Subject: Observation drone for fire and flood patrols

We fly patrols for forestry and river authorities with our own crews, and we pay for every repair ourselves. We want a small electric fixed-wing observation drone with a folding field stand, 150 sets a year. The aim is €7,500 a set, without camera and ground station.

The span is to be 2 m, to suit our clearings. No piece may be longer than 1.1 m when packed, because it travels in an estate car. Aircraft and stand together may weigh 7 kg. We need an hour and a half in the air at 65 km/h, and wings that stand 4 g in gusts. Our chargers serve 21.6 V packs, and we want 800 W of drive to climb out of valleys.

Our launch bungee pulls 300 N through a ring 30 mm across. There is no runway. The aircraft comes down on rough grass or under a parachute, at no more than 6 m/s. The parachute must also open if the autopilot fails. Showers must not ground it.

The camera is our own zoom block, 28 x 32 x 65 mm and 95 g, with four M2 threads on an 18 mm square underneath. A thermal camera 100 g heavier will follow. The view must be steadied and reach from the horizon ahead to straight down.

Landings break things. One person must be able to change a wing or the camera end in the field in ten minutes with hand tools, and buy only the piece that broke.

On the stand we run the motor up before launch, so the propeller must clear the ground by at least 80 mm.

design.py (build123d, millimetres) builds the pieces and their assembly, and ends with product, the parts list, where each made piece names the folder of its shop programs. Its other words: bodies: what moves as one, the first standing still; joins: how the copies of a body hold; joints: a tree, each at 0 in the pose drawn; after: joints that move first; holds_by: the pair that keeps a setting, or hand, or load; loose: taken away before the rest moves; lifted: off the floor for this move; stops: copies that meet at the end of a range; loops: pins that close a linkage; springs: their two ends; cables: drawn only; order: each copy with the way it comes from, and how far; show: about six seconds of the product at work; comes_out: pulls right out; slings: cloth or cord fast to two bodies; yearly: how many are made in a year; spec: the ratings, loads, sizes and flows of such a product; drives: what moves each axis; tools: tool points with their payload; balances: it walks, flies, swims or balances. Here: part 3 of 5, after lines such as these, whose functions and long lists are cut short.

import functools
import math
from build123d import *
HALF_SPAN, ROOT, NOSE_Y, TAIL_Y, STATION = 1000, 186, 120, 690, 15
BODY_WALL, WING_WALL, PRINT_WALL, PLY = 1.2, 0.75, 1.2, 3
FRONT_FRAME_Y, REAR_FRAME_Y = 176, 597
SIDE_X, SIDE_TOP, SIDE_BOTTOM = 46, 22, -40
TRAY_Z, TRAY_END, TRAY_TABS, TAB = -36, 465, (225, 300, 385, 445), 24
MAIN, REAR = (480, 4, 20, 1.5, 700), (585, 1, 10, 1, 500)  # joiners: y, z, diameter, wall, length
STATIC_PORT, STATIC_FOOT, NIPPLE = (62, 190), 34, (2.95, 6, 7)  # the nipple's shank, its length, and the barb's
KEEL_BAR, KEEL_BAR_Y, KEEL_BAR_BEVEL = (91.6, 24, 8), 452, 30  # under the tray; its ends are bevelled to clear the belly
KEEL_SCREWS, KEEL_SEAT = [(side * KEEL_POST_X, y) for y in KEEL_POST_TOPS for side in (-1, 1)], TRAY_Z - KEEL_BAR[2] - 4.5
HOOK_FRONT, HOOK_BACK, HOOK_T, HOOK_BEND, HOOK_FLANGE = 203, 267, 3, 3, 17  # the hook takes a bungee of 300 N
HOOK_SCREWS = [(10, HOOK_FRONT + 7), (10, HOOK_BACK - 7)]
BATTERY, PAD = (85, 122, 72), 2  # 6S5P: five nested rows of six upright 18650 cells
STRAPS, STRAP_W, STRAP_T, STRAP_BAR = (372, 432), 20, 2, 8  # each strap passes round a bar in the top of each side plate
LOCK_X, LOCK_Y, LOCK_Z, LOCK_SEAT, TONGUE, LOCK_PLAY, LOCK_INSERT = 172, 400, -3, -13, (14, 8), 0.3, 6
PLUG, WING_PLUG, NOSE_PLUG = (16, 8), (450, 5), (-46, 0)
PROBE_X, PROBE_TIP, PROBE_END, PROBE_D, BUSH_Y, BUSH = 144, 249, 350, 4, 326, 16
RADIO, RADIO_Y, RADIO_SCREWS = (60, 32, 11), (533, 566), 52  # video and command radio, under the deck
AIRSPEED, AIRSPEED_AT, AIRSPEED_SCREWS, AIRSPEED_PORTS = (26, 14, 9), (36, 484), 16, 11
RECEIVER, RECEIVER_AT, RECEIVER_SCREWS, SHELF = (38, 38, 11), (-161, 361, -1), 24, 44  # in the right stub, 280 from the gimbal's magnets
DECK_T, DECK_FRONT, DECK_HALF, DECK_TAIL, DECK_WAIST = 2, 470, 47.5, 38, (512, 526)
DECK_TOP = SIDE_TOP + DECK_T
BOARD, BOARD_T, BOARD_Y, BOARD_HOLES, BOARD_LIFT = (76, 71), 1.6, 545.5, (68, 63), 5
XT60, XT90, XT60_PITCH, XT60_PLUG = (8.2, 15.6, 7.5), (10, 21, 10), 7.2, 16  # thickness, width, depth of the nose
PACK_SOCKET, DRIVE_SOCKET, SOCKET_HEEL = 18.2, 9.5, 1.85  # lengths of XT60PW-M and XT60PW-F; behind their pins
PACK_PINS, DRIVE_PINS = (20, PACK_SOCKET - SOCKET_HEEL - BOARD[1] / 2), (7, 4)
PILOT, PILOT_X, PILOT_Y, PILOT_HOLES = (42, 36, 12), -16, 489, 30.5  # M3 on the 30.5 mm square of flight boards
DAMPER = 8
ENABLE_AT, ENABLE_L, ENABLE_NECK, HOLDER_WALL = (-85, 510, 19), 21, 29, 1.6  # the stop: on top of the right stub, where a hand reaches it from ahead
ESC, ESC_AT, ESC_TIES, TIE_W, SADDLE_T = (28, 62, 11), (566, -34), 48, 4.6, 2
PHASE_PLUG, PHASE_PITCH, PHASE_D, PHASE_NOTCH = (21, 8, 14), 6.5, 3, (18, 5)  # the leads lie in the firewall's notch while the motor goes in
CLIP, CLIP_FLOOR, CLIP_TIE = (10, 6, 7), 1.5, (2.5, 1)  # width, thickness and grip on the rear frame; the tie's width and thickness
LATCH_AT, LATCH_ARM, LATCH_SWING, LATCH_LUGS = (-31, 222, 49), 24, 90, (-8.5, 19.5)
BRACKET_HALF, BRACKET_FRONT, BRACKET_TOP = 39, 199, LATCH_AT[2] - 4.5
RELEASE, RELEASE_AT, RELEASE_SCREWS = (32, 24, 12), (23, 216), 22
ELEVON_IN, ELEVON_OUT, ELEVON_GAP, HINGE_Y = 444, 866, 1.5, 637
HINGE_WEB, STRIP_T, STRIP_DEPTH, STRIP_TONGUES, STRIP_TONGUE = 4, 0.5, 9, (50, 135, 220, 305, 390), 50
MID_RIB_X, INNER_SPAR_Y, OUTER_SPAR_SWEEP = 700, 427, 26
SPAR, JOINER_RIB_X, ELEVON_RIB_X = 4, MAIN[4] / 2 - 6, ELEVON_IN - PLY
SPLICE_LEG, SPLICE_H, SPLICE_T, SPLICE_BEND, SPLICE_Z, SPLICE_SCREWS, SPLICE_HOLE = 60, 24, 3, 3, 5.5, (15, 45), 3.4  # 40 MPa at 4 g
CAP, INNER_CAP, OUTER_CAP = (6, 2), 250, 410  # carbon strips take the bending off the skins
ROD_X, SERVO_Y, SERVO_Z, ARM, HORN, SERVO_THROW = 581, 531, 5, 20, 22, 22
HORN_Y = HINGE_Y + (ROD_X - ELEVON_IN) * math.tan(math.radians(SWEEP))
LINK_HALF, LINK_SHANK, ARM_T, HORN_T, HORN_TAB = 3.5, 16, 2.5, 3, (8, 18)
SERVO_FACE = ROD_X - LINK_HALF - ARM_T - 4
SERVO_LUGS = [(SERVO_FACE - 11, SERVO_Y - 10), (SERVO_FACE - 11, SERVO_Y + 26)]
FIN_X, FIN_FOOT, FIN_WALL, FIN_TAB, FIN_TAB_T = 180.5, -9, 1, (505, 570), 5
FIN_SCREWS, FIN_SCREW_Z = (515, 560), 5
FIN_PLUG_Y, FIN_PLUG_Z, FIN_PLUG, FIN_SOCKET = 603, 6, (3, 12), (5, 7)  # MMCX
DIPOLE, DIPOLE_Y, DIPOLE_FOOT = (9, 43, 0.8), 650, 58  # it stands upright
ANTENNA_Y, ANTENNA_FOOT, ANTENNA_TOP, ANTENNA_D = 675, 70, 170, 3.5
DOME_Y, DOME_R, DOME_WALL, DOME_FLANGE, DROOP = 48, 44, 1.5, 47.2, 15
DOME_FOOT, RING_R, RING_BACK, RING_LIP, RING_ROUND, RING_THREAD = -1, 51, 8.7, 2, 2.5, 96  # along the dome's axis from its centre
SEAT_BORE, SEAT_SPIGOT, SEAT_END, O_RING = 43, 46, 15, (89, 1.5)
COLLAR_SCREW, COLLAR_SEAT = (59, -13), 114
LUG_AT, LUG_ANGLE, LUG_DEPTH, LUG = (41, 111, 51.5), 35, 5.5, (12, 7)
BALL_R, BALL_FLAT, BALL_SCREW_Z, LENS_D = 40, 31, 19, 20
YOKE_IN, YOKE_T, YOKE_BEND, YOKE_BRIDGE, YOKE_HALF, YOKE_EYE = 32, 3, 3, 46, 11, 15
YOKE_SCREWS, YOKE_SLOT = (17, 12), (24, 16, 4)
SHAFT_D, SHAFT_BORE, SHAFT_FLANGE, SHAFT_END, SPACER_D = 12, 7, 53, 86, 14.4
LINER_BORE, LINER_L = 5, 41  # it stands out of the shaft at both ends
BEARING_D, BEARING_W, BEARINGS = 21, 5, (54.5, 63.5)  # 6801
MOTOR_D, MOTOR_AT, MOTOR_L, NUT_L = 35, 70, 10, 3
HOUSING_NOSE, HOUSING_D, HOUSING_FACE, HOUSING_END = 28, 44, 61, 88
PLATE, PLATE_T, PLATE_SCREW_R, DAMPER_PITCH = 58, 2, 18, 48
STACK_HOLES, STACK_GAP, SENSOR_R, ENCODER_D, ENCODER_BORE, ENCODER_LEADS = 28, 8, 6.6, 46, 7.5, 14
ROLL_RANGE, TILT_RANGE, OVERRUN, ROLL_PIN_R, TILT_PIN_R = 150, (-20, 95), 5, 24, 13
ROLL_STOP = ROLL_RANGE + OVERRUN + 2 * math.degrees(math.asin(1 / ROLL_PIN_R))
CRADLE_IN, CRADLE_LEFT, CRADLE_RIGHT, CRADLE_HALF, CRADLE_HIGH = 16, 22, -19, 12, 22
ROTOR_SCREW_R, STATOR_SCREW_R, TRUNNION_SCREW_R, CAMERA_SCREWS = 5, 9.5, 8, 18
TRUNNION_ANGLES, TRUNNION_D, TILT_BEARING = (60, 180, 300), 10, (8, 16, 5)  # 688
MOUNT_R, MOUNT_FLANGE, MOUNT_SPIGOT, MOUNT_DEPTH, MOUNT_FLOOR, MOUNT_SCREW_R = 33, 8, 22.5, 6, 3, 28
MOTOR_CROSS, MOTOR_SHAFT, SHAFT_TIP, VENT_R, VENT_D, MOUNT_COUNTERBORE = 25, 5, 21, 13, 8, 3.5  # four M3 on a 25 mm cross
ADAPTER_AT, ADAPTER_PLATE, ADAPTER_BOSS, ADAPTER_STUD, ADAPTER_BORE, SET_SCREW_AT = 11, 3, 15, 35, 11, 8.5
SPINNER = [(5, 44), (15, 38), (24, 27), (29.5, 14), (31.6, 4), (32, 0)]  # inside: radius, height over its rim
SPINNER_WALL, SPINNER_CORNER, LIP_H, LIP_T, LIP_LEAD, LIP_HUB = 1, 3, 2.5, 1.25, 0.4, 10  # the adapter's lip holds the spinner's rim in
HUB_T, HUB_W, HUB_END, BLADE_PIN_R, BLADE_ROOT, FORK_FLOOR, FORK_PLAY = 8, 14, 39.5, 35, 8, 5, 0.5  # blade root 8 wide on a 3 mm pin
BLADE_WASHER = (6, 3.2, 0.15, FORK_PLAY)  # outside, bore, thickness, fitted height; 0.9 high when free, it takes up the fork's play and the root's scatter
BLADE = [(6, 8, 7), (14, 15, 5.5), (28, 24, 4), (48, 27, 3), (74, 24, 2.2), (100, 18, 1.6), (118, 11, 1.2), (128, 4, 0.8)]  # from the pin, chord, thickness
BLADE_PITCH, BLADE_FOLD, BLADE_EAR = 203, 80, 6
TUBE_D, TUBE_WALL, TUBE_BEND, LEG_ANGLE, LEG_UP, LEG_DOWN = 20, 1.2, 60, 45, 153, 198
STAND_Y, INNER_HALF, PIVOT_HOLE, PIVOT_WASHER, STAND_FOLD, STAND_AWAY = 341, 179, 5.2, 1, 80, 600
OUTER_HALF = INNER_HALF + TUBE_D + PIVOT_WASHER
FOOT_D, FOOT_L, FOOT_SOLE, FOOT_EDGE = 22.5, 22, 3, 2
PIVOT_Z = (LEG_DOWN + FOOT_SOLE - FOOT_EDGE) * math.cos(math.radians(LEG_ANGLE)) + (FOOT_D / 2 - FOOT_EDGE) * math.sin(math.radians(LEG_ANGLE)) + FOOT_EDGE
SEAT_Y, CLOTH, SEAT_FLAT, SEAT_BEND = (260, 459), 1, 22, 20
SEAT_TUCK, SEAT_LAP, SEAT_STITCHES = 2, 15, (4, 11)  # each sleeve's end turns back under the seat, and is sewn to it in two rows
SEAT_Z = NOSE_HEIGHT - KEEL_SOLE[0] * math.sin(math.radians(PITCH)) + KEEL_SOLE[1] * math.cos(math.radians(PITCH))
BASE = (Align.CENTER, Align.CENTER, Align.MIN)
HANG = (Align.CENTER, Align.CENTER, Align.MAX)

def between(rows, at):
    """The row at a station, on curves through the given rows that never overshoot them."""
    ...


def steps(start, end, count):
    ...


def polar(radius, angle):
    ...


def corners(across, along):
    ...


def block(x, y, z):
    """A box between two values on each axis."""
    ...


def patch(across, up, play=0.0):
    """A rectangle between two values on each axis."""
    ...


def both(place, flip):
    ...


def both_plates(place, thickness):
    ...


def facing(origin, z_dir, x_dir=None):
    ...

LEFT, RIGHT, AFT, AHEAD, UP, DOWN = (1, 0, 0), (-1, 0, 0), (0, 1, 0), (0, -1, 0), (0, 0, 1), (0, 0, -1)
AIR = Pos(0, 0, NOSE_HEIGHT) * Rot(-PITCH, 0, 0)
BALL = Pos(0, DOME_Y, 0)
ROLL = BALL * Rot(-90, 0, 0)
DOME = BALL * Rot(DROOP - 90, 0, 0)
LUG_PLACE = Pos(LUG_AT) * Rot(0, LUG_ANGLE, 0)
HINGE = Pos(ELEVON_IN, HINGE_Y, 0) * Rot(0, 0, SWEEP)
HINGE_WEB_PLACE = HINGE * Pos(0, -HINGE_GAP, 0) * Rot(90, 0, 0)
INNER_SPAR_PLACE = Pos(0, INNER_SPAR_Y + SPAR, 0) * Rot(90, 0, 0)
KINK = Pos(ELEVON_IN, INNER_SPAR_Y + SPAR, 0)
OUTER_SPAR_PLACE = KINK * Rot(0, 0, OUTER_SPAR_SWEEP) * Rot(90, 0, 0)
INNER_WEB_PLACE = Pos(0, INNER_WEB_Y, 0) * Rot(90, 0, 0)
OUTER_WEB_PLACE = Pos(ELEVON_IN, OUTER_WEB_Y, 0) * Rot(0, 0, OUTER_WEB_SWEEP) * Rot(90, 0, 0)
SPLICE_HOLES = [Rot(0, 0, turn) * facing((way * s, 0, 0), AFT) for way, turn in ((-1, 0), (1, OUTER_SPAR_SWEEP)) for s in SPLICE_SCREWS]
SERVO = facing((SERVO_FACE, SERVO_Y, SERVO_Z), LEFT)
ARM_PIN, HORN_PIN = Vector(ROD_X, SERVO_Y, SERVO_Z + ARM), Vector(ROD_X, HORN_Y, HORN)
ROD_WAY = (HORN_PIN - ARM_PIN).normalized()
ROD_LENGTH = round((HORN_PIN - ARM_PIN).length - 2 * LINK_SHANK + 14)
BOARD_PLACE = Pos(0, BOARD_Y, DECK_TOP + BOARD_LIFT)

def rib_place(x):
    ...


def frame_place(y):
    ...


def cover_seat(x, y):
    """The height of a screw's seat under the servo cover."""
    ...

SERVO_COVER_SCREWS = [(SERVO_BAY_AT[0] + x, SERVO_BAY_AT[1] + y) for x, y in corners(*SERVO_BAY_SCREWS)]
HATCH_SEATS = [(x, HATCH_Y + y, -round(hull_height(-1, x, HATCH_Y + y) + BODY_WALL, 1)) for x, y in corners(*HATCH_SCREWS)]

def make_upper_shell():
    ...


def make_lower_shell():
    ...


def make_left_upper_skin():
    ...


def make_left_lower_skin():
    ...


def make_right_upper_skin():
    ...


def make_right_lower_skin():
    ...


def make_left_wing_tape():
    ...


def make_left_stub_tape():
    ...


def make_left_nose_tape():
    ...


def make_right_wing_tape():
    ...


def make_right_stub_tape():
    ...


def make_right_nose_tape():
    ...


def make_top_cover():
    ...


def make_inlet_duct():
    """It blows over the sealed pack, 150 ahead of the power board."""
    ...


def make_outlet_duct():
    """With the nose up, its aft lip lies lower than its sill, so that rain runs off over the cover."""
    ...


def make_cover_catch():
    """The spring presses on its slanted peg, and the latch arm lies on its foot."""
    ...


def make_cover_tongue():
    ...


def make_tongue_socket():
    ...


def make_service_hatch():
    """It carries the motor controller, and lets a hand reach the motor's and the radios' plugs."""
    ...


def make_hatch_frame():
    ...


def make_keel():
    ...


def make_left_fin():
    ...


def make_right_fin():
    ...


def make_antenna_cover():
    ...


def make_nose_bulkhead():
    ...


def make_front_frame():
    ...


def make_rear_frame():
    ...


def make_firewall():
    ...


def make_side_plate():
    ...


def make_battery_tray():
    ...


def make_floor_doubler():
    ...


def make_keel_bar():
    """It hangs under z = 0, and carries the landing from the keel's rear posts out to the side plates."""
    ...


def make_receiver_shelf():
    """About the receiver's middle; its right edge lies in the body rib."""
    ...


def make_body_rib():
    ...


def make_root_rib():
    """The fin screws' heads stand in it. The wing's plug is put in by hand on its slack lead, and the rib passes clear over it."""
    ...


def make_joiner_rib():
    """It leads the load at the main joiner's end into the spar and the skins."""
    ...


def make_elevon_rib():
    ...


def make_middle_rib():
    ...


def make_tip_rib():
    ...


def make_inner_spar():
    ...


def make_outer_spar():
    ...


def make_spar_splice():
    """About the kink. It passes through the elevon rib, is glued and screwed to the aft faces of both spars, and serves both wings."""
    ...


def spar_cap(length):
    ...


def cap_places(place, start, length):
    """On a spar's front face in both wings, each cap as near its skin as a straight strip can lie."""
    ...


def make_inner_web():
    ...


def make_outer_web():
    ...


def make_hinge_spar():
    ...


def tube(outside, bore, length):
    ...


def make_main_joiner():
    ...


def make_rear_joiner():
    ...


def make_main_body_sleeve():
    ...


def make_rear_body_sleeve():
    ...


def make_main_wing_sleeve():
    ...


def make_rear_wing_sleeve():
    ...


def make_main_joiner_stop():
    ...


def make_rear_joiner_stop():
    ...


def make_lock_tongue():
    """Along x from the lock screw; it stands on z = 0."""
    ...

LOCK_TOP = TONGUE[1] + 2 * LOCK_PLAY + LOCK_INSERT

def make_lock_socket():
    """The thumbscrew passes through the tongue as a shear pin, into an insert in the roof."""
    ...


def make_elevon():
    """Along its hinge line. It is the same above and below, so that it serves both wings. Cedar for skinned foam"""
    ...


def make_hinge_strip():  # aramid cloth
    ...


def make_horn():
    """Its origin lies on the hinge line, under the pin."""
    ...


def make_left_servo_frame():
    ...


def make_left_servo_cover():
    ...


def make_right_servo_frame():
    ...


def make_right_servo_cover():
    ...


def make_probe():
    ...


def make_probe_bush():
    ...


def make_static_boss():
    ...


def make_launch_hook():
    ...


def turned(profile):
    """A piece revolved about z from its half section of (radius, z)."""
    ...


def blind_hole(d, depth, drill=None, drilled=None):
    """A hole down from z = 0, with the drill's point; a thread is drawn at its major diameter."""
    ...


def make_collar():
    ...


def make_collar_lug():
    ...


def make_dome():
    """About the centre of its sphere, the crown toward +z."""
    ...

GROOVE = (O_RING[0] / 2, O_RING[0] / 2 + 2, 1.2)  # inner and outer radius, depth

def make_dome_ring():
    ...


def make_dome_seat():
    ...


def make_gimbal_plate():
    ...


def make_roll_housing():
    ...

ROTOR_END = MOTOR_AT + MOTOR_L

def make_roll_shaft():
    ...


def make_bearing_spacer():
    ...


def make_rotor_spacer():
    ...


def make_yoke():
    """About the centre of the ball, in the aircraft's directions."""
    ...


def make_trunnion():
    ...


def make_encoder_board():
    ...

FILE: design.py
def make_power_board():
    with BuildPart() as board:
        with BuildSketch():
            RectangleRounded(*BOARD, 3)
            with GridLocations(*BOARD_HOLES, 2, 2):
                Circle(1.6, mode=Mode.SUBTRACT)
            for pins, turn in ((PACK_PINS, 0), (DRIVE_PINS, 90)):
                with Locations(Pos(pins) * Rot(0, 0, turn)):
                    with GridLocations(XT60_PITCH, 0, 2, 1):
                        Circle(1.35, mode=Mode.SUBTRACT)
        extrude(amount=BOARD_T)
    return board.part


# ================================================================ propeller drive
MOUNT_PROFILE = [(6, -MOUNT_DEPTH), (MOUNT_SPIGOT - 0.5, -MOUNT_DEPTH), (MOUNT_SPIGOT, 0.5 - MOUNT_DEPTH), (MOUNT_SPIGOT, 0), (MOUNT_R, 0), (MOUNT_R, MOUNT_FLANGE - 1),
                 (MOUNT_R - 1, MOUNT_FLANGE), (19, MOUNT_FLANGE), (19, MOUNT_FLOOR - MOUNT_DEPTH), (6, MOUNT_FLOOR - MOUNT_DEPTH)]


def make_motor_mount():
    with BuildPart() as mount:
        add(turned(MOUNT_PROFILE))
        with Locations((0, 0, MOUNT_FLANGE)):
            with PolarLocations(MOUNT_SCREW_R, 4, 45):
                CounterBoreHole(1.7, 3, MOUNT_COUNTERBORE)
            with PolarLocations(MOTOR_CROSS / 2, 4):
                Hole(1.7)
            with PolarLocations(VENT_R, 4, 45):  # cooling air leaves here
                Hole(VENT_D / 2)
    return mount.part


ADAPTER_END = ADAPTER_PLATE + SPINNER[0][1]
LIP_BORE, LIP_TOP = SPINNER[-1][0] + SPINNER_WALL + 0.05, ADAPTER_PLATE + LIP_H
ADAPTER_R = LIP_BORE + LIP_T
ADAPTER_PROFILE = [(0, 0), (ADAPTER_R, 0), (ADAPTER_R, LIP_TOP), (8, LIP_TOP), (8, ADAPTER_BOSS), (3.1, ADAPTER_BOSS),
                   (3.1, ADAPTER_BOSS + 2), (4, ADAPTER_BOSS + 2), (4, ADAPTER_STUD - 1), (3, ADAPTER_STUD), (3, ADAPTER_END), (0, ADAPTER_END)]


def make_propeller_adapter():
    with BuildPart() as adapter:
        add(turned(ADAPTER_PROFILE))
        add(turned([(LIP_HUB, ADAPTER_PLATE), (LIP_BORE, ADAPTER_PLATE), (LIP_BORE, LIP_TOP - LIP_LEAD), (LIP_BORE + LIP_LEAD, LIP_TOP), (LIP_HUB, LIP_TOP)]), mode=Mode.SUBTRACT)
        with Locations(facing((0, 0, 0), DOWN)):
            add(blind_hole(MOTOR_SHAFT, ADAPTER_BORE, MOTOR_SHAFT - 0.2, ADAPTER_BORE + 0.6), mode=Mode.SUBTRACT)
        with Locations((0, 0, ADAPTER_END)):
            add(blind_hole(3, 8, 2.5, 10), mode=Mode.SUBTRACT)
        with Locations(facing((0, 0, SET_SCREW_AT), LEFT)):
            Cylinder(2, 9, align=BASE, mode=Mode.SUBTRACT)
    return adapter.part


def hub_outline():
    with BuildSketch(mode=Mode.PRIVATE) as outline:
        Rectangle(HUB_W, 2 * HUB_END)
        with Locations(*[(0, side * HUB_END) for side in (1, -1)]):
            RectangleRounded(BLADE_ROOT + FORK_PLAY, 2 * (HUB_END - BLADE_PIN_R + FORK_FLOOR), 1.5, mode=Mode.SUBTRACT)
        fillet([v for v in outline.vertices() if abs(abs(v.Y) - HUB_END) < 0.01], 1)
    return outline.sketch


def make_propeller_hub():
    with BuildPart() as hub:
        extrude(hub_outline(), amount=HUB_T, dir=UP)
        Cylinder(4.05, HUB_T, align=BASE, mode=Mode.SUBTRACT)
        with Locations(*[facing((0, side * BLADE_PIN_R, HUB_T / 2), LEFT) for side in (1, -1)]):
            Cylinder(1.55, HUB_W, mode=Mode.SUBTRACT)
    return hub.part


SPINNER_SLOT = (HUB_W + 1, ADAPTER_BOSS - ADAPTER_PLATE + HUB_T + 3)  # width, depth


def spinner_flank(lift, count=12):
    flank = Edge.make_spline([Vector(r, z) for r, z in SPINNER])
    points = [flank @ t + (flank % t).cross(Vector(0, 0, -1)) * lift for t in steps(0, 1, count)]
    return [(p.X, p.Y) for p in points[:-1]] + [(points[-1].X, 0)]


def make_spinner():
    inner, outer = spinner_flank(0), spinner_flank(SPINNER_WALL)
    nose = SPINNER[0][1]
    with BuildPart() as spinner:
        with BuildSketch(Plane.XZ):
            with BuildLine():
                Spline(inner)
                Line(inner[-1], outer[-1])
                Spline(outer)
                Polyline(outer[0], (inner[0][0], nose + SPINNER_WALL), (1.6, nose + SPINNER_WALL), (1.6, nose), inner[0])
            make_face()
        revolve(axis=Axis.Z)
        with BuildSketch(Plane.XZ):
            RectangleRounded(SPINNER_SLOT[0], 2 * SPINNER_SLOT[1], SPINNER_CORNER)
        extrude(amount=40, both=True, mode=Mode.SUBTRACT)
    return spinner.part


def make_blade():
    """A folding blade: its pin along x, its span along -y, the thrust along z."""
    stop = math.degrees(math.acos(FORK_FLOOR / BLADE_EAR))
    sections = []
    for span in steps(BLADE[0][0], BLADE[-1][0], 14):
        _, chord, thick = between(BLADE, span)
        twist = math.degrees(math.atan(BLADE_PITCH / (2 * math.pi * (BLADE_PIN_R + span)))) * min((span - BLADE[0][0]) / 20, 1)
        sections.append(Wire([Edge.make_ellipse(chord / 2 - 0.1, thick / 2, Plane.XZ.offset(span).rotated((0, -twist, 0)))]))
    with BuildPart() as blade:
        add(Solid.make_loft(sections))
        with BuildSketch(Plane.YZ):
            Circle(4)
            Rectangle(7, 7.2, align=(Align.MAX, Align.CENTER))
        extrude(amount=BLADE_ROOT / 2, both=True)
        with BuildSketch(Plane.YZ):  # two ears meet the fork's floor, one open and one folded
            for angle in (-stop, stop + BLADE_FOLD):
                Polygon(polar(3, angle - 35), polar(BLADE_EAR, angle), polar(3, angle + 35), align=None)
        extrude(amount=2.4, both=True)
        with Locations(facing((0, 0, 0), LEFT)):
            Cylinder(1.53, 10, mode=Mode.SUBTRACT)
    return blade.part


def make_blade_washer():
    """Its rims stand on z = 0."""
    outside, bore, thickness, height = BLADE_WASHER
    with BuildPart() as washer:
        with BuildSketch(Plane.XZ):
            with BuildLine():
                bows = [ThreePointArc((-outside / 2 - 0.01, z), (0, height - thickness + z), (outside / 2 + 0.01, z)) for z in (0, thickness)]
                for end in (0, 1):
                    Line(*[bow @ end for bow in bows])
            make_face()
        extrude(amount=outside, both=True)
        add(tube(outside, bore, height + 1), mode=Mode.INTERSECT)
    return washer.part


# ================================================================ stand
def stand_frame(half):
    """A tube bent to a U, about its pivots; the legs hang along -z."""
    with BuildPart() as frame:
        with BuildLine():
            FilletPolyline((0, -half, -LEG_DOWN), (0, -half, LEG_UP), (0, half, LEG_UP), (0, half, -LEG_DOWN), radius=TUBE_BEND)
        with BuildSketch(Plane((0, -half, -LEG_DOWN))):
            Circle(TUBE_D / 2)
            Circle(TUBE_D / 2 - TUBE_WALL, mode=Mode.SUBTRACT)
        sweep()
        with Locations(facing((0, 0, 0), AFT)):
            Cylinder(PIVOT_HOLE / 2, 3 * half, mode=Mode.SUBTRACT)
    return frame.part


def make_outer_frame():
    return stand_frame(OUTER_HALF)


def make_inner_frame():
    return stand_frame(INNER_HALF)


def seat_run():
    """The slope and the length of the cloth between the keel's bend and the frame's bar, and the radius of its sleeve."""
    sleeve = TUBE_D / 2 + 0.05
    bar_x, bar_z = polar(LEG_UP, 90 - LEG_ANGLE)
    dx, dz = bar_x - SEAT_FLAT, PIVOT_Z + bar_z - SEAT_Z - SEAT_BEND
    across = SEAT_BEND + CLOTH + sleeve
    return math.degrees(math.atan2(dz, dx) + math.asin(across / math.hypot(dx, dz))), math.sqrt(dx * dx + dz * dz - across * across), sleeve


def seat_wrap():
    """The angle round the bar after which the cloth turns back, to lie along its own underside."""
    sleeve = seat_run()[2]
    return 360 - math.degrees(math.acos((sleeve - CLOTH - SEAT_TUCK - 0.05) / (sleeve + CLOTH + SEAT_TUCK)))


def make_seat():
    """Its upper face lies on z = 0 under the keel; each side is sewn to a sleeve round a bar."""
    (slope, run, sleeve), wrap = seat_run(), seat_wrap()
    with BuildPart() as seat:
        with BuildSketch(Plane.XZ):
            with BuildLine():
                ends = []
                for down in (0, CLOTH):
                    flat = Line((0, -down), (SEAT_FLAT, -down))
                    bend = JernArc(flat @ 1, flat % 1, SEAT_BEND + down, slope)
                    rise = PolarLine(bend @ 1, run, slope)
                    roll = JernArc(rise @ 1, rise % 1, sleeve + CLOTH - down, -wrap)
                    tuck = JernArc(roll @ 1, roll % 1, SEAT_TUCK + down, wrap - 180)
                    ends.append(PolarLine(tuck @ 1, SEAT_LAP, slope + 180) @ 1)
                Line(*ends)
                Line((0, 0), (0, -CLOTH))
            make_face()
            mirror(about=Plane.YZ)
        extrude(amount=SEAT_Y[0] - SEAT_Y[1])
    return seat.part


def make_foot():
    with BuildPart() as foot:
        Cylinder(FOOT_D / 2, FOOT_L, align=BASE)
        fillet(foot.edges().sort_by(Axis.Z)[0], FOOT_EDGE)
        with Locations((0, 0, FOOT_SOLE)):
            Cylinder(TUBE_D / 2 - 0.25, FOOT_L, align=BASE, mode=Mode.SUBTRACT)
    return foot.part


def tapped(d, pitch, places, way, depth):
    """The list of a bought unit's tapped holes."""
    return [{"male": False, "d": d, "pitch": pitch, "from": list(p), "to": list(Vector(p) + Vector(way) * depth)} for p in places]


def bored(threads):
    """The room of those holes."""
    return [Solid.make_cylinder(t["d"] / 2, (way := Vector(t["to"]) - Vector(t["from"])).length, Plane(t["from"], z_dir=way)) for t in threads]


def pair_of_holes(pitch):
    return tapped(2.5, 0.45, [(-pitch / 2, 0, 0), (pitch / 2, 0, 0)], UP, 4.5)


ring_of = lambda radius, z, start=45: [(*polar(radius, a), z) for a in range(start, 360, 90)]

THREADS = {
    "motor": tapped(3, 0.5, ring_of(MOTOR_CROSS / 2, 0, 0), DOWN, 6),
    "tilt stator": tapped(2, 0.4, ring_of(STATOR_SCREW_R, 0), UP, 3.6),
    "tilt rotor": tapped(2, 0.4, ring_of(ROTOR_SCREW_R, YOKE_IN + CRADLE_RIGHT), DOWN, 3.6),
    "camera": tapped(2, 0.4, [(x, y, -CRADLE_IN) for x, y in corners(CAMERA_SCREWS, CAMERA_SCREWS)], UP, 5),
    "servo": tapped(2.5, 0.45, [(0, 0, 5)], DOWN, 6),
    "servo arm": tapped(2, 0.4, [(0, ARM, 0)], UP, ARM_T),
    "latch servo": tapped(2, 0.4, [(0, 0, 4)], DOWN, 5),
    "link": tapped(2, 0.4, [(LINK_SHANK, 0, 0)], RIGHT, 9),
    "damper": tapped(3, 0.5, [(0, 0, 0)], UP, 3.8) + tapped(3, 0.5, [(0, 0, DAMPER)], DOWN, 3.8),
    "pilot damper": tapped(3, 0.5, [(0, 0, 0)], UP, 4) + [{"male": True, "d": 3, "pitch": 0.5, "from": [0, 0, DAMPER], "to": [0, 0, DAMPER + 4]}],
    "pilot": tapped(3, 0.5, [(x, y, 0) for x, y in corners(PILOT_HOLES, PILOT_HOLES)], UP, 5),
    "tee nut": tapped(3, 0.5, [(0, 0, 0.8)], DOWN, 3.6),
    "pushrod": [{"male": True, "d": 2, "pitch": 0.4, "from": [0, 0, z], "to": [0, 0, z - 15]} for z in (0, 15 - ROD_LENGTH)],
    "shaft nut": tapped(SHAFT_D, 0.75, [(0, 0, 0)], UP, NUT_L),
}


def make_motor_stator():
    """Base and windings of a 42 mm outrunner; its mounting face is z = 0."""
    with BuildPart() as stator:
        add(turned([(2.55, 0), (20, 0), (21, -1), (21, -6), (7, -6), (7, -9), (17.3, -9), (17.3, -45), (2.55, -45)]))
        with Locations((0, 0, -9)):
            with PolarLocations(14.5, 12):
                Box(6, 1.6, 36, align=HANG, mode=Mode.SUBTRACT)
        with PolarLocations(VENT_R, 4, 45):
            Cylinder(3.5, 6, align=HANG, mode=Mode.SUBTRACT)
        add(bored(THREADS["motor"]), mode=Mode.SUBTRACT)
    return stator.part


def make_motor_rotor():
    with BuildPart() as rotor:
        tip = MOUNT_DEPTH + SHAFT_TIP
        add(turned([(0, -52), (17, -52), (21, -49), (21, -6.5), (17.7, -6.5), (17.7, -47), (5, -47), (5, -45), (2.5, -45), (2.5, tip - 0.4), (2.1, tip), (0, tip)]))
        with Locations((0, 0, -52)):
            with PolarLocations(11, 6):
                Cylinder(3.5, 5, align=BASE, mode=Mode.SUBTRACT)
        add(block((2, 3), (-3, 3), (tip - 10, tip)), mode=Mode.SUBTRACT)  # flat for the set screw
    return rotor.part


def make_roll_stator():
    with BuildPart() as stator:
        add(tube(MOTOR_D - 0.04, 20.8, MOTOR_L))
        with PolarLocations(12.7, 12):
            Box(5, 1.6, MOTOR_L, align=BASE, mode=Mode.SUBTRACT)
        with Locations((0, 0, MOTOR_L)):
            with PolarLocations(13.3, 12, 15):
                Box(4.6, 4, 2, align=BASE)
    return stator.part


def make_tilt_stator():
    with BuildPart() as stator:
        add(turned([(2, 0), (14, 0), (14, 3.8), (11.2, 3.8), (11.2, 8.6), (2.55, 8.6), (2.55, 1), (2, 1)]))
        add(bored(THREADS["tilt stator"]), mode=Mode.SUBTRACT)
    return stator.part


def make_tilt_rotor():
    top = YOKE_IN + CRADLE_RIGHT
    with BuildPart() as rotor:
        add(turned([(1.5, 1), (2.5, 1), (2.5, 9), (11.6, 9), (11.6, 4.2), (14, 4.2), (14, top - 0.5), (13.5, top), (1.5, top)]))
        add(bored(THREADS["tilt rotor"]), mode=Mode.SUBTRACT)
    return rotor.part


def make_camera():
    with BuildPart() as camera:
        add(block((-14, 14), (-24, 26), (-CRADLE_IN, CRADLE_IN)))
        chamfer(camera.edges().filter_by(Axis.Y), 1.5)
        with Locations(facing((0, -24, 0), AHEAD)):
            add(turned([(0, 0), (LENS_D / 2 + 2, 0), (LENS_D / 2 + 2, 8), (LENS_D / 2, 8), (LENS_D / 2, 14.5), (8.5, 14.5), (8, 12.5), (4, 13.4), (0, 13.6)]))
        add(bored(THREADS["camera"]), mode=Mode.SUBTRACT)
    return camera.part


def bought_board(size, holes=0):
    with BuildPart() as board:
        with BuildSketch():
            RectangleRounded(size, size, 2.5)
            if holes:
                with GridLocations(holes, holes, 2, 2):
                    Circle(1.1, mode=Mode.SUBTRACT)
        extrude(amount=BOARD_T)
        with Locations((0, 0, BOARD_T)):
            Box(size / 4, size / 4, 1.2, align=BASE)
            with Locations((0, size * 0.37), (0, -size * 0.37)):
                Box(size * 0.4, size / 8, 2.5, align=BASE)
    return board.part


def bought_case(size, threads=(), ribs=0):
    """A cased module on z = 0, with a row of grooves in its top if it has ribs."""
    length, width, height = size
    with BuildPart() as case:
        with BuildSketch():
            RectangleRounded(length, width, 2.5)
        extrude(amount=height)
        chamfer(case.faces().sort_by(Axis.Z)[-1].edges(), 0.8)
        if ribs:
            with Locations((0, 0, height)):
                with GridLocations(0, (width - 6) / ribs, 1, ribs):
                    Box(length, 1.6, 5, mode=Mode.SUBTRACT)
        if threads:
            add(bored(threads), mode=Mode.SUBTRACT)
    return case.part


def make_battery():
    with BuildPart() as battery:
        Box(*BATTERY, align=BASE)
        fillet(battery.edges().filter_by(Axis.Z), 9)
        fillet(battery.faces().filter_by(Axis.Z).edges(), 2)
        with BuildSketch(Plane.XZ):  # its lifting loop
            with Locations((0, BATTERY[2])):
                Ellipse(25, 6)
                Ellipse(22, 5, mode=Mode.SUBTRACT)
        extrude(amount=7.5, both=True)
    return battery.part


def make_battery_tape():
    """Both halves of a patch, mated. Two keep the pack from sliding, and let go at about 60 N on its loop."""
    with BuildPart() as tape:
        Box(40, 20, PAD, align=BASE)
    return tape.part


def make_battery_strap():
    """Over the pack, with an eye round the bar of each side plate."""
    half, top, bar = BATTERY[0] / 2, TRAY_Z + PLY + PAD + BATTERY[2], (SIDE_TOP - STRAP_BAR, SIDE_TOP)
    with BuildPart() as strap:
        with BuildSketch(Plane.XZ) as band:
            add(patch((0, half + STRAP_T), (bar[0] - STRAP_T, top + STRAP_T)))
            add(patch((0, half), (0, top)), mode=Mode.SUBTRACT)
            add(patch((SIDE_X, SIDE_X + PLY), bar, 2 * STRAP_T))
            add(patch((SIDE_X, SIDE_X + PLY), bar), mode=Mode.SUBTRACT)
            for corner, radius in zip(band.vertices().filter_by(lambda v: v.X > 0 and v.Y >= top).sort_by(Axis.Y), (2, 2 + STRAP_T)):
                fillet(corner, radius)
            mirror(about=Plane.YZ)
        extrude(amount=STRAP_W / 2, both=True)
    return strap.part


def make_controller_tie():
    """Round the controller, which stands on z = 0, and the top of its saddle."""
    with BuildPart() as tie:
        with BuildSketch(Plane.YZ):
            for grow, mode in ((2, Mode.ADD), (0, Mode.SUBTRACT)):
                add(patch((-ESC[0] / 2, ESC[0] / 2), (-SADDLE_T, ESC[2]), grow), mode=mode)
        extrude(amount=TIE_W / 2, both=True)
    return tie.part


def make_lead_clip():
    """Its jaws stand on z = 0, astride the edge of a frame; its tie hangs below, round the motor's three leads."""
    with BuildPart() as clip:
        with Locations((0, 0, -CLIP_FLOOR)):
            Box(CLIP[0], CLIP[1], CLIP_FLOOR + CLIP[2], align=BASE)
        Box(CLIP[0], PLY, CLIP[2], align=BASE, mode=Mode.SUBTRACT)
        with BuildSketch(Plane.XZ):
            with Locations((0, -CLIP_FLOOR - PHASE_D / 2)):
                for grow, mode in ((2 * CLIP_TIE[1], Mode.ADD), (0, Mode.SUBTRACT)):
                    SlotCenterToCenter(2 * PHASE_D, PHASE_D + grow, mode=mode)
        extrude(amount=CLIP_TIE[0] / 2, both=True)
    return clip.part


def phase_nose(inset):
    with BuildSketch(mode=Mode.PRIVATE) as nose:
        SlotOverall(PHASE_PLUG[0] - 2 * inset, PHASE_PLUG[1] - 2 * inset)
    return nose.sketch


def make_motor_controller():
    """It stands on its fins, on z = 0; the socket for the motor's plug lies on top, and faces aft."""
    with BuildPart() as controller:
        add(Pos(0, 0, ESC[2]) * Rot(180, 0, 90) * bought_case(ESC, ribs=12))
        add(block((-PHASE_PLUG[0] / 2, PHASE_PLUG[0] / 2), (-ESC[0] / 2, 0), (ESC[2], ESC[2] + PHASE_PLUG[1])))
        extrude(facing((0, 0, ESC[2] + PHASE_PLUG[1] / 2), AFT) * phase_nose(0.9), amount=7, dir=AHEAD, mode=Mode.SUBTRACT)
    return controller.part


def make_phase_plug():
    with BuildPart() as plug:
        extrude(phase_nose(0.1), amount=PHASE_PLUG[2], dir=UP)
        extrude(phase_nose(0.88), amount=7, dir=DOWN)
    return plug.part


def barb():
    """For a hose of 2 mm bore, from z = 0 down."""
    return turned([(0.6, 0), (1.05, 0), (1.05, 3 - NIPPLE[2]), (1.3, 3 - NIPPLE[2]), (0.9, -NIPPLE[2]), (0.6, -NIPPLE[2])])


def make_hose_nipple():
    """Its shank stands on z = 0."""
    with BuildPart() as nipple:
        add(turned([(0.6, -1), (2, -1), (2, 0), (NIPPLE[0] / 2, 0), (NIPPLE[0] / 2, NIPPLE[1] - 0.3), (NIPPLE[0] / 2 - 0.3, NIPPLE[1]), (0.6, NIPPLE[1])]))
        add(barb())
    return nipple.part


def make_airspeed_sensor():
    with BuildPart() as sensor:
        add(bought_case(AIRSPEED, pair_of_holes(AIRSPEED_SCREWS)))
        with Locations(*[facing((side * AIRSPEED_PORTS / 2, 2 - AIRSPEED[1] / 2, AIRSPEED[2] / 2), AFT) for side in (1, -1)]):
            add(barb())
    return sensor.part


def make_servo_case():
    """A flat wing servo of 30 x 10 x 35; its output stands on z = 0."""
    with BuildPart() as case:
        add(block((-7, 23), (-5, 5), (-35, 0)))
        fillet(case.edges().filter_by(Axis.Z), 1)
        for x, y in SERVO_LUGS:
            with Locations(facing((y - SERVO_Y, 0, x - SERVO_FACE), AFT)):
                Box(6.4, 7, 2)
                Cylinder(1.2, 2, mode=Mode.SUBTRACT)
        Cylinder(3.03, 6, align=HANG, mode=Mode.SUBTRACT)
    return case.part


def servo_output(radius, height, threads):
    with BuildPart() as output:
        with Locations((0, 0, -6)):
            Cylinder(radius, height + 6, align=BASE)
        add(bored(threads), mode=Mode.SUBTRACT)
    return output.part


def servo_arm(length, hub, spline, screw, threads=()):
    """Along +y, its blade on z = 0 and its splined hub below."""
    with BuildPart() as arm:
        with BuildSketch():
            Circle(spline + 1.5)
            with Locations((0, length)):
                Circle(2.6)
            Polygon((spline + 1, 0), (2.6, length), (-2.6, length), (-spline - 1, 0), align=None)
        extrude(amount=ARM_T)
        Cylinder(spline + 1.5, hub, align=HANG)
        with Locations((0, 0, 1)):
            Cylinder(spline, hub + 1, align=HANG, mode=Mode.SUBTRACT)
        Hole(screw / 2 + 0.1)
        if threads:
            add(bored(threads), mode=Mode.SUBTRACT)
    return arm.part


def make_latch_servo_case():
    with BuildPart() as case:
        add(block((-6, 17), (-6, 6), (-26, 0)))
        fillet(case.edges().filter_by(Axis.Z), 1)
        add(block((LATCH_LUGS[0] - 2.5, LATCH_LUGS[1] + 2.5), (-4, 4), (-4.5, -3)))
        with Locations(*[(x, 0, -4) for x in LATCH_LUGS]):
            Cylinder(1.2, 4, mode=Mode.SUBTRACT)
        Cylinder(2.43, 6, align=HANG, mode=Mode.SUBTRACT)
    return case.part


def make_link_ball():
    with BuildPart() as ball:
        Sphere(2.4)
        Cylinder(1.45, 2 * LINK_HALF)
        Cylinder(1, 2 * LINK_HALF, mode=Mode.SUBTRACT)
    return ball.part


def make_link_socket():
    with BuildPart() as socket:
        Cylinder(3.7, 2.2)
        with Locations(facing((0, 0, 0), LEFT)):
            add(turned([(0, 3), (1, 3), (2, 6), (2, LINK_SHANK), (0, LINK_SHANK)]))
        Sphere(2.42, mode=Mode.SUBTRACT)
        add(bored(THREADS["link"]), mode=Mode.SUBTRACT)
    return socket.part


def keyed_nose(inset):
    return Face(Wire.make_polygon([(x - math.copysign(inset, x), y - math.copysign(inset, y)) for x, y in ((-6, -2.5), (6, -2.5), (6, 1), (4.5, 2.5), (-4.5, 2.5), (-6, 1))]))


def make_plug():
    """Its face is z = 0; the keyed nose stands above it."""
    with BuildPart() as plug:
        Box(*PLUG, 8, align=HANG)
        extrude(keyed_nose(0), amount=7, dir=UP)
        chamfer(plug.faces().sort_by(Axis.Z)[-1].edges(), 0.8)
    return plug.part


def make_socket():
    with BuildPart() as socket:
        Box(*PLUG, 12, align=BASE)
        extrude(keyed_nose(0.02), amount=7.5, dir=UP, mode=Mode.SUBTRACT)
        chamfer(socket.faces().sort_by(Axis.Z)[0].inner_wires()[0].edges(), 0.6)
    return socket.part


def xt_outline(size, inset):
    a, b = size[0] / 2 - inset, size[1] / 2 - inset
    return Face(Wire.make_polygon([(-a, -b), (a, -b), (a, b - 2.5), (a - 2.5, b), (2.5 - a, b), (-a, b - 2.5)]))


def xt_male(size, length):
    """The half with the shroud; the halves meet at z = 0."""
    with BuildPart() as half:
        extrude(xt_outline(size, 0), amount=length, dir=DOWN)
        extrude(xt_outline(size, 0.8), amount=size[2] + 0.2, dir=DOWN, mode=Mode.SUBTRACT)
    return half.part


def xt_female(size, length):
    with BuildPart() as half:
        extrude(xt_outline(size, 0), amount=length, dir=UP)
        extrude(xt_outline(size, 0.78), amount=size[2], dir=DOWN)
    return half.part


def make_enable_plug():
    with BuildPart() as plug:
        add(xt_female(XT90, ENABLE_L))
        with Locations(*[facing((side * XT90[0] / 2, 0, ENABLE_L - 5), (side, 0, 0)) for side in (1, -1)]):  # grips for finger and thumb
            Box(14, 6, 2.4, mode=Mode.SUBTRACT)
    return plug.part


def make_antenna_socket():
    with BuildPart() as socket:
        Box(FIN_SOCKET[0], *FIN_SOCKET, align=HANG)
        Cylinder(1.19, 3.2, align=HANG, mode=Mode.SUBTRACT)
    return socket.part


def make_antenna_plug():
    return turned([(0, -3), (0.9, -3), (1.2, -2.6), (1.2, 0), (FIN_PLUG[0] / 2, 0), (FIN_PLUG[0] / 2, FIN_PLUG[1]), (0, FIN_PLUG[1])])


def make_damper(threads, stud=0):
    with BuildPart() as damper:
        add(turned([(0, 0), (4, 0), (4, 1.5), (3.2, DAMPER / 2), (4, DAMPER - 1.5), (4, DAMPER), (0, DAMPER)]))
        if stud:
            Cylinder(1.5, DAMPER + stud, align=BASE)
        add(bored([t for t in threads if not t["male"]]), mode=Mode.SUBTRACT)
    return damper.part


def make_antenna():
    with BuildPart() as rod:
        Cylinder(ANTENNA_D / 2, ANTENNA_TOP - ANTENNA_FOOT, align=BASE)
        fillet(rod.edges().sort_by(Axis.Z)[-1], 1.2)
    return rod.part


def make_video_antenna():
    with BuildPart() as antenna:
        Box(*DIPOLE, align=BASE)
    return antenna.part


# ================================================================ standard parts
HEADS = {"ISO4762": {2: (3.8, 2), 2.5: (4.5, 2.5), 3: (5.5, 3)}, "ISO7380": {2.5: (4.7, 1.4), 3: (5.7, 1.65), 5: (9.5, 2.75)},
         "ISO7045": {2: (4, 1.6), 2.5: (5, 2.1), 3: (5.6, 2.4)}, "TAPPING": {2.2: (4.2, 1.8), 2.9: (5.5, 2.4)}}
NUTS = {2: (4, 1.6), 3: (5.5, 2.4), 4: (7, 3.2), 5: (8, 4.7), 8: (13, 6.8)}


@functools.cache
def screw(standard, d, length):
    across, high = HEADS[standard][d]
    crown = across / 2 - 0.2 if standard == "ISO4762" else across / 3.5
    shoulder = high - 0.2 if standard == "ISO4762" else high / 3
    with BuildPart() as piece:
        add(turned([(0, -length), (d / 2, -length), (d / 2, 0), (across / 2, 0), (across / 2, shoulder), (crown, high), (0, high)]))
        with BuildSketch(Plane.XY.offset(high)):
            RegularPolygon(d / 3, 6, major_radius=False)
        extrude(amount=-high / 2, mode=Mode.SUBTRACT)
    return piece.part


@functools.cache
def nut(d, insert=0, flats=None):
    across, high = flats or NUTS[d]
    with BuildPart() as piece:
        with BuildSketch():
            RegularPolygon(across / 2, 6, major_radius=False)
        extrude(amount=high)
        if insert:
            Cylinder(across / 2 - 0.2, high + insert, align=BASE)
        Hole(d / 2)
    return piece.part


def outer_ring(outside, ring, shields, width):
    """A ball bearing's outer ring with its balls and shields."""
    half = [(outside / 2, 0), (ring / 2, 0), (ring / 2, 0.3), (shields / 2, 0.3)]
    return turned(half + [(r, width - z) for r, z in half[::-1]])


def make_tee_nut():
    return turned([(1.5, 0.8), (4.5, 0.8), (4.5, 0), (2, 0), (2, -2.8), (1.5, -2.8)])


def make_thumbscrew():
    """DIN 464, M4 x 25."""
    return turned([(0, -25), (1.4, -25), (2, -24.4), (2, 0), (4, 0), (4, 6), (8, 6), (8, 9), (7.5, 9.5), (0, 9.5)])


def hanging(outside, bore, length):
    """An insert, a set screw or a rod: from z = 0 down."""
    return turned([(bore / 2, 0), (outside / 2, 0), (outside / 2, -length), (bore / 2, -length)])


def make_dome_seal():
    with BuildPart() as seal:
        Torus((O_RING[0] + O_RING[1]) / 2, O_RING[1] / 2)
    return seal.part


# ================================================================ assembly
def air(places, piece):
    return [AIR * place * piece for place in places]


LEFT_ARM = facing((ROD_X - LINK_HALF - ARM_T, SERVO_Y, SERVO_Z), LEFT)
LINKS = [Location(Plane(ARM_PIN, ROD_WAY, LEFT)), Location(Plane(HORN_PIN, -ROD_WAY, LEFT))]
DAMPERS = [ROLL * Pos(x, y, HOUSING_FACE) for x, y in corners(DAMPER_PITCH, DAMPER_PITCH)]
STACK = [ROLL * Pos(x, y, HOUSING_END + BOARD_T) for x, y in corners(STACK_HOLES, STACK_HOLES)]
TILT_MOTOR = BALL * rib_place(-YOKE_IN)
PACK_JOINT = BOARD_PLACE * facing((PACK_PINS[0], -BOARD[1] / 2, BOARD_T + XT60[0] / 2), AHEAD, UP)
DRIVE_JOINT = BOARD_PLACE * facing((DRIVE_PINS[0] + DRIVE_SOCKET - SOCKET_HEEL, DRIVE_PINS[1], BOARD_T + XT60[0] / 2), RIGHT, UP)
BOARD_POSTS = [Pos(x, BOARD_Y + y, DECK_TOP) for x, y in corners(*BOARD_HOLES)]
PILOT_POSTS = [Pos(PILOT_X + x, PILOT_Y + y, DECK_TOP) for x, y in corners(PILOT_HOLES, PILOT_HOLES)]
UNDER = Rot(180, 0, 0)
RADIO_PLACES = [Pos(0, y, SIDE_TOP) * UNDER for y in RADIO_Y]
AIRSPEED_PLACE, RELEASE_PLACE = Pos(*AIRSPEED_AT, DECK_TOP) * Rot(0, 0, 90), Pos(*RELEASE_AT, BRACKET_TOP) * Rot(0, 0, 90)
MODULES = [(Pos(RECEIVER_AT), RECEIVER_SCREWS, PLY), *[(place, RADIO_SCREWS, DECK_T) for place in RADIO_PLACES], (AIRSPEED_PLACE, AIRSPEED_SCREWS, DECK_T), (RELEASE_PLACE, RELEASE_SCREWS, PLY)]
SPLICE_PLACE = KINK * Pos(0, 0, SPLICE_Z)
SPLICE_SEATS = [both(SPLICE_PLACE * hole, "y")[side] for side in (0, 1) for hole in SPLICE_HOLES]
FIN_PLUGS = [Pos(side * FIN_X, FIN_PLUG_Y, FIN_PLUG_Z) for side in (1, -1)]
PIVOTS = [STAND_Y - OUTER_HALF - TUBE_D / 2, STAND_Y + INNER_HALF - TUBE_D / 2]

if __name__ == "__main__":
    assembly = Compound(children=[
        AIR * make_upper_shell(),  # Upper shell-1
        AIR * make_lower_shell(),  # Lower shell-1
        AIR * make_top_cover(),  # Top cover-1
        AIR * make_inlet_duct(),  # Inlet duct-1
        AIR * make_outlet_duct(),  # Outlet duct-1
        AIR * make_cover_catch(),  # Cover catch-1
        AIR * make_cover_tongue(),  # Cover tongue-1
        AIR * make_tongue_socket(),  # Tongue socket-1
        AIR * make_left_nose_tape(),  # Left nose tape-1
        AIR * make_right_nose_tape(),  # Right nose tape-1
        AIR * make_left_stub_tape(),  # Left stub tape-1
        AIR * make_right_stub_tape(),  # Right stub tape-1
        AIR * make_hatch_frame(),  # Hatch frame-1
        AIR * make_service_hatch(),  # Service hatch-1
        *air([Pos(seat) * UNDER for seat in HATCH_SEATS], screw("TAPPING", 2.9, 9.5)),  # Hatch screw
        AIR * make_keel(),  # Keel-1
        *air([Pos(x, y, KEEL_SEAT) * UNDER for x, y in KEEL_SCREWS], screw("ISO4762", 3, 16)),  # Keel screw
        *air([Pos(x, y, TRAY_Z + PLY) for x, y in KEEL_SCREWS], make_tee_nut()),  # Keel nut
        AIR * frame_place(NOSE_Y) * make_nose_bulkhead(),  # Nose bulkhead-1
        AIR * frame_place(FRONT_FRAME_Y) * make_front_frame(),  # Front frame-1
        AIR * frame_place(REAR_FRAME_Y) * make_rear_frame(),  # Rear frame-1
        AIR * frame_place(TAIL_Y - PLY) * make_firewall(),  # Firewall-1
        *air([rib_place(SIDE_X), rib_place(-SIDE_X - PLY)], make_side_plate()),  # Side plate
        AIR * Pos(0, 0, TRAY_Z) * make_battery_tray(),  # Battery tray-1
        AIR * Pos(0, KEEL_BAR_Y, TRAY_Z) * make_keel_bar(),  # Keel bar-1
        AIR * Pos(RECEIVER_AT) * Pos(0, 0, -PLY) * make_receiver_shelf(),  # Receiver shelf-1
        *air([rib_place(ROOT - PLY), rib_place(-ROOT)], make_body_rib()),  # Body rib
        AIR * rib_place(-ROOT) * Pos(MAIN[:2]) * make_main_body_sleeve(),  # Main body sleeve-1
        AIR * rib_place(-ROOT) * Pos(REAR[:2]) * make_rear_body_sleeve(),  # Rear body sleeve-1
        AIR * rib_place(-MAIN[4] / 2) * Pos(MAIN[:2]) * make_main_joiner(),  # Main joiner-1
        AIR * rib_place(-REAR[4] / 2) * Pos(REAR[:2]) * make_rear_joiner(),  # Rear joiner-1
        *air(both(Pos(LOCK_X, LOCK_Y, LOCK_Z), "y"), make_lock_socket()),  # Lock socket
        *air(both(Pos(LOCK_X, LOCK_Y, LOCK_Z), "y"), make_lock_tongue()),  # Lock tongue
        *air(both(Pos(LOCK_X, LOCK_Y, LOCK_Z + LOCK_TOP), "y"), hanging(5, 4, LOCK_INSERT)),  # Lock insert
        *air(both(facing((LOCK_X, LOCK_Y, LOCK_SEAT), DOWN), "y"), make_thumbscrew()),  # Lock screw
        *air([*both(facing((ROOT, *WING_PLUG), RIGHT), "x"), facing((NOSE_PLUG[0], NOSE_Y, NOSE_PLUG[1]), AFT, UP)], make_socket()),  # Socket
        *air([*both(facing((ROOT, *WING_PLUG), RIGHT), "x"), facing((NOSE_PLUG[0], NOSE_Y, NOSE_PLUG[1]), AFT, UP)], make_plug()),  # Plug
        AIR * facing((PROBE_X, PROBE_TIP, 0), AFT) * make_probe(),  # Probe-1
        AIR * make_probe_bush(),  # Probe bush-1
        AIR * make_static_boss(),  # Static boss-1
        *air([facing((PROBE_X, PROBE_END, 0), AHEAD), Pos(*STATIC_PORT, STATIC_FOOT)], make_hose_nipple()),  # Hose nipple
        AIR * Pos(0, 0, TRAY_Z + PLY) * make_floor_doubler(),  # Floor doubler-1
        AIR * make_launch_hook(),  # Launch hook-1
        *air([Pos(x, y, TRAY_Z - HOOK_T) * UNDER for x, y in HOOK_SCREWS], screw("ISO4762", 3, 10)),  # Hook screw
        *air([Pos(x, y, TRAY_Z + 2 * PLY) for x, y in HOOK_SCREWS], make_tee_nut()),  # Hook nut
        # Fins
        AIR * make_left_fin(),  # Left fin-1
        AIR * make_right_fin(),  # Right fin-1
        AIR * make_antenna_cover(),  # Antenna cover-1
        AIR * Pos(FIN_X, ANTENNA_Y, ANTENNA_FOOT) * make_antenna(),  # Rod antenna-1
        AIR * facing((-FIN_X - 0.5, DIPOLE_Y, DIPOLE_FOOT + DIPOLE[1] / 2), LEFT) * make_video_antenna(),  # Video antenna-1
        *air(FIN_PLUGS, make_antenna_socket()),  # Antenna socket
        *air(FIN_PLUGS, make_antenna_plug()),  # Antenna plug
        *air([facing((side * (ROOT - PLY), y, FIN_SCREW_Z), (side, 0, 0)) for side in (1, -1) for y in FIN_SCREWS], hanging(4, 3, 4)),  # Fin insert
        *air([facing((side * ROOT, y, FIN_SCREW_Z), (side, 0, 0)) for side in (1, -1) for y in FIN_SCREWS], screw("ISO7380", 3, 8)),  # Fin screw
        # Wings: copy 1 is the left, copy 2 the right
        AIR * make_left_upper_skin(),  # Left upper skin-1
        AIR * make_left_lower_skin(),  # Left lower skin-1
        AIR * make_right_upper_skin(),  # Right upper skin-1
        AIR * make_right_lower_skin(),  # Right lower skin-1
        AIR * make_left_wing_tape(),  # Left wing tape-1
        AIR * make_right_wing_tape(),  # Right wing tape-1
        *air([rib_place(ROOT), rib_place(-ROOT - PLY)], make_root_rib()),  # Root rib
        *air([rib_place(JOINER_RIB_X), rib_place(-JOINER_RIB_X - PLY)], make_joiner_rib()),  # Joiner rib
        *air([rib_place(ELEVON_RIB_X), rib_place(-ELEVON_IN)], make_elevon_rib()),  # Elevon rib
        *air([rib_place(MID_RIB_X), rib_place(-MID_RIB_X - PLY)], make_middle_rib()),  # Middle rib
        *air([rib_place(ELEVON_OUT), rib_place(-ELEVON_OUT - PLY)], make_tip_rib()),  # Tip rib
        *air(both_plates(INNER_SPAR_PLACE, SPAR), make_inner_spar()),  # Inner spar
        *air(both_plates(OUTER_SPAR_PLACE, SPAR), make_outer_spar()),  # Outer spar
        *air(cap_places(INNER_SPAR_PLACE, ROOT + PLY + 1, INNER_CAP), spar_cap(INNER_CAP)),  # Inner cap
        *air(cap_places(OUTER_SPAR_PLACE, 1, OUTER_CAP), spar_cap(OUTER_CAP)),  # Outer cap
        *air(both(SPLICE_PLACE, "z"), make_spar_splice()),  # Spar splice
        *air([seat * Pos(0, 0, SPLICE_T) for seat in SPLICE_SEATS], screw("ISO7380", 3, 8)),  # Splice screw
        *air([seat * Pos(0, 0, -SPAR) * UNDER for seat in SPLICE_SEATS], make_tee_nut()),  # Splice nut
        *air(both_plates(INNER_WEB_PLACE, PLY), make_inner_web()),  # Inner web
        *air(both_plates(OUTER_WEB_PLACE, PLY), make_outer_web()),  # Outer web
        *air(both_plates(HINGE_WEB_PLACE, HINGE_WEB), make_hinge_spar()),  # Hinge spar
        *air(both(rib_place(ROOT) * Pos(MAIN[:2]), "y"), make_main_wing_sleeve()),  # Main wing sleeve
        *air(both(rib_place(ROOT) * Pos(REAR[:2]), "y"), make_rear_wing_sleeve()),  # Rear wing sleeve
        *air(both(rib_place(MAIN[4] / 2) * Pos(MAIN[:2]), "y"), make_main_joiner_stop()),  # Main joiner stop
        *air(both(rib_place(REAR[4] / 2) * Pos(REAR[:2]), "y"), make_rear_joiner_stop()),  # Rear joiner stop
        *air(both(HINGE, "z"), make_elevon()),  # Elevon
        *air(both_plates(HINGE * Pos(0, 0, -STRIP_T / 2), STRIP_T), make_hinge_strip()),  # Hinge strip
        *air(both_plates(rib_place(ROD_X - LINK_HALF - HORN_T) * Pos(HORN_Y, 0), HORN_T), make_horn()),  # Horn
        AIR * make_left_servo_frame(),  # Left servo frame-1
        AIR * make_right_servo_frame(),  # Right servo frame-1
        AIR * make_left_servo_cover(),  # Left servo cover-1
        AIR * make_right_servo_cover(),  # Right servo cover-1
        *air([facing((side * x, y, cover_seat(x, y)), DOWN) for side in (1, -1) for x, y in SERVO_COVER_SCREWS], screw("TAPPING", 2.2, 9.5)),  # Servo cover screw
        *air(both(SERVO, "y"), make_servo_case()),  # Servo case
        *air(both(SERVO, "y"), servo_output(3, 5, THREADS["servo"])),  # Servo output
        *air([facing((side * x, y, SERVO_Z - 1), DOWN) for side in (1, -1) for x, y in SERVO_LUGS], screw("TAPPING", 2.2, 6.5)),  # Servo screw
        *air(both(LEFT_ARM, "x"), servo_arm(ARM, 3, 3, 2.5, THREADS["servo arm"])),  # Servo arm
        *air(both(LEFT_ARM * Pos(0, 0, ARM_T), "x"), screw("ISO7045", 2.5, 6)),  # Arm screw
        *air([place for link in LINKS for place in both(link, "y")], make_link_ball()),  # Link ball
        *air([place for link in LINKS for place in both(link, "y")], make_link_socket()),  # Link socket
        *air([place for link in LINKS for place in both(link * facing((LINK_SHANK, 0, 0), LEFT), "y")], nut(2)),  # Rod nut
        *air(both(Location(Plane((ARM_PIN + HORN_PIN + ROD_WAY * ROD_LENGTH) / 2, LEFT, ROD_WAY)), "y"), hanging(2, 0, ROD_LENGTH)),  # Pushrod
        *air(both(LINKS[0] * Pos(0, 0, LINK_HALF), "y"), screw("ISO7045", 2, 10)),  # Arm pin
        *air(both(LINKS[1] * Pos(0, 0, LINK_HALF), "y"), screw("ISO7045", 2, 14)),  # Horn pin
        *air(both(LINKS[1] * Pos(0, 0, -LINK_HALF - HORN_T) * UNDER, "y"), nut(2, 0.6)),  # Horn nut
        # Camera module
        AIR * make_collar(),  # Collar-1
        *air(both(LUG_PLACE * Pos(0, 0, -LUG_DEPTH), "x"), make_collar_lug()),  # Collar lug
        *air(both(LUG_PLACE * Pos(0, 0, -LUG_DEPTH), "x"), hanging(4, 3, 4)),  # Lug insert
        *air(both(LUG_PLACE * Pos(0, 0, 2 - LUG_DEPTH), "x"), screw("ISO7380", 3, 6)),  # Lug screw
        *air(both(facing((COLLAR_SCREW[0], COLLAR_SEAT, COLLAR_SCREW[1]), AHEAD), "x"), screw("ISO4762", 3, 12)),  # Collar screw

        *air(both(facing((COLLAR_SCREW[0], NOSE_Y + PLY, COLLAR_SCREW[1]), AFT), "x"), make_tee_nut()),  # Collar nut
        AIR * DOME * UNDER * make_dome(),  # Dome-1
        AIR * DOME * make_dome_ring(),  # Dome ring-1
        AIR * DOME * make_dome_seat(),  # Dome seat-1
        AIR * DOME * Pos(0, 0, DOME_FOOT + GROOVE[2] / 2) * make_dome_seal(),  # Dome seal-1
        AIR * ROLL * Pos(0, 0, HOUSING_FACE - PLATE_T) * make_gimbal_plate(),  # Gimbal plate-1
        *air(DAMPERS, make_damper(THREADS["damper"])),  # Gimbal damper
        *air([place * Pos(0, 0, -PLATE_T) * UNDER for place in DAMPERS], screw("ISO7045", 3, 5)),  # Damper screw
        *air([place * Pos(0, 0, NOSE_Y - 0.2 - DOME_Y - HOUSING_FACE) for place in DAMPERS], screw("ISO7380", 3, 6)),  # Wall screw
        AIR * ROLL * make_roll_housing(),  # Roll housing-1
        *air([ROLL * Pos(*polar(PLATE_SCREW_R, a), HOUSING_FACE - PLATE_T) * UNDER for a in range(0, 360, 90)], screw("ISO7380", 2.5, 6)),  # Housing screw
        *air([ROLL * Pos(*polar(ROLL_PIN_R, a), HOUSING_FACE - 8) for a in (ROLL_STOP, -ROLL_STOP)] + [BALL * rib_place(YOKE_IN + YOKE_T - 8) * Pos(TILT_PIN_R, 0)], tube(2, 0, 8)),  # Stop pin
        AIR * ROLL * Pos(ROLL_PIN_R, 0, YOKE_BRIDGE) * tube(2, 0, 10),  # Roll pin-1
        AIR * ROLL * make_roll_shaft(),  # Roll shaft-1
        AIR * ROLL * Pos(0, 0, YOKE_BRIDGE) * tube(SHAFT_BORE - 0.05, LINER_BORE, LINER_L),  # Shaft liner-1
        *air([ROLL * Pos(0, 0, at) for at in BEARINGS], outer_ring(BEARING_D, 18.1, 15, BEARING_W)),  # Roll bearing outer
        *air([ROLL * Pos(0, 0, at) for at in BEARINGS], tube(14.9, SHAFT_D, BEARING_W)),  # Roll bearing inner
        AIR * ROLL * Pos(0, 0, BEARINGS[0] + BEARING_W) * make_bearing_spacer(),  # Bearing spacer-1
        AIR * ROLL * Pos(0, 0, BEARINGS[1] + BEARING_W) * make_rotor_spacer(),  # Rotor spacer-1
        AIR * ROLL * Pos(0, 0, MOTOR_AT) * make_roll_stator(),  # Roll stator-1
        AIR * ROLL * Pos(0, 0, MOTOR_AT) * tube(20, SHAFT_D + 0.02, MOTOR_L),  # Roll rotor-1
        AIR * ROLL * Pos(0, 0, ROTOR_END) * nut(SHAFT_D, flats=(15, NUT_L)),  # Shaft nut-1
        AIR * ROLL * Pos(0, 0, ROTOR_END + NUT_L) * tube(16, 9.05, 3),  # Encoder magnet-1
        AIR * ROLL * Pos(0, 0, HOUSING_END + BOARD_T) * UNDER * make_encoder_board(),  # Encoder board-1
        *air(STACK, tube(4, 2.2, STACK_GAP)),  # Stack spacer
        AIR * ROLL * Pos(0, 0, HOUSING_END + BOARD_T + STACK_GAP) * bought_board(34, STACK_HOLES),  # Gimbal controller-1
        *air([place * Pos(0, 0, STACK_GAP + BOARD_T) for place in STACK], screw("ISO4762", 2, 16)),  # Stack screw
        AIR * BALL * make_yoke(),  # Yoke-1
        *air([ROLL * Pos(x, y, YOKE_BRIDGE) * UNDER for x, y in corners(*YOKE_SCREWS)], screw("ISO7380", 2.5, 6)),  # Yoke screw
        AIR * BALL * rib_place(0) * make_trunnion(),  # Trunnion-1
        *air([BALL * rib_place(YOKE_IN + YOKE_T + 2) * Pos(polar(TRUNNION_SCREW_R, a)) for a in TRUNNION_ANGLES], screw("ISO7045", 2, 5)),  # Trunnion screw
        AIR * BALL * rib_place(CRADLE_LEFT - 5) * outer_ring(16, 13.4, 10.7, 5),  # Tilt bearing outer-1
        AIR * BALL * rib_place(CRADLE_LEFT - 5) * tube(10.6, 8, 5),  # Tilt bearing inner-1
        AIR * TILT_MOTOR * make_tilt_stator(),  # Tilt stator-1
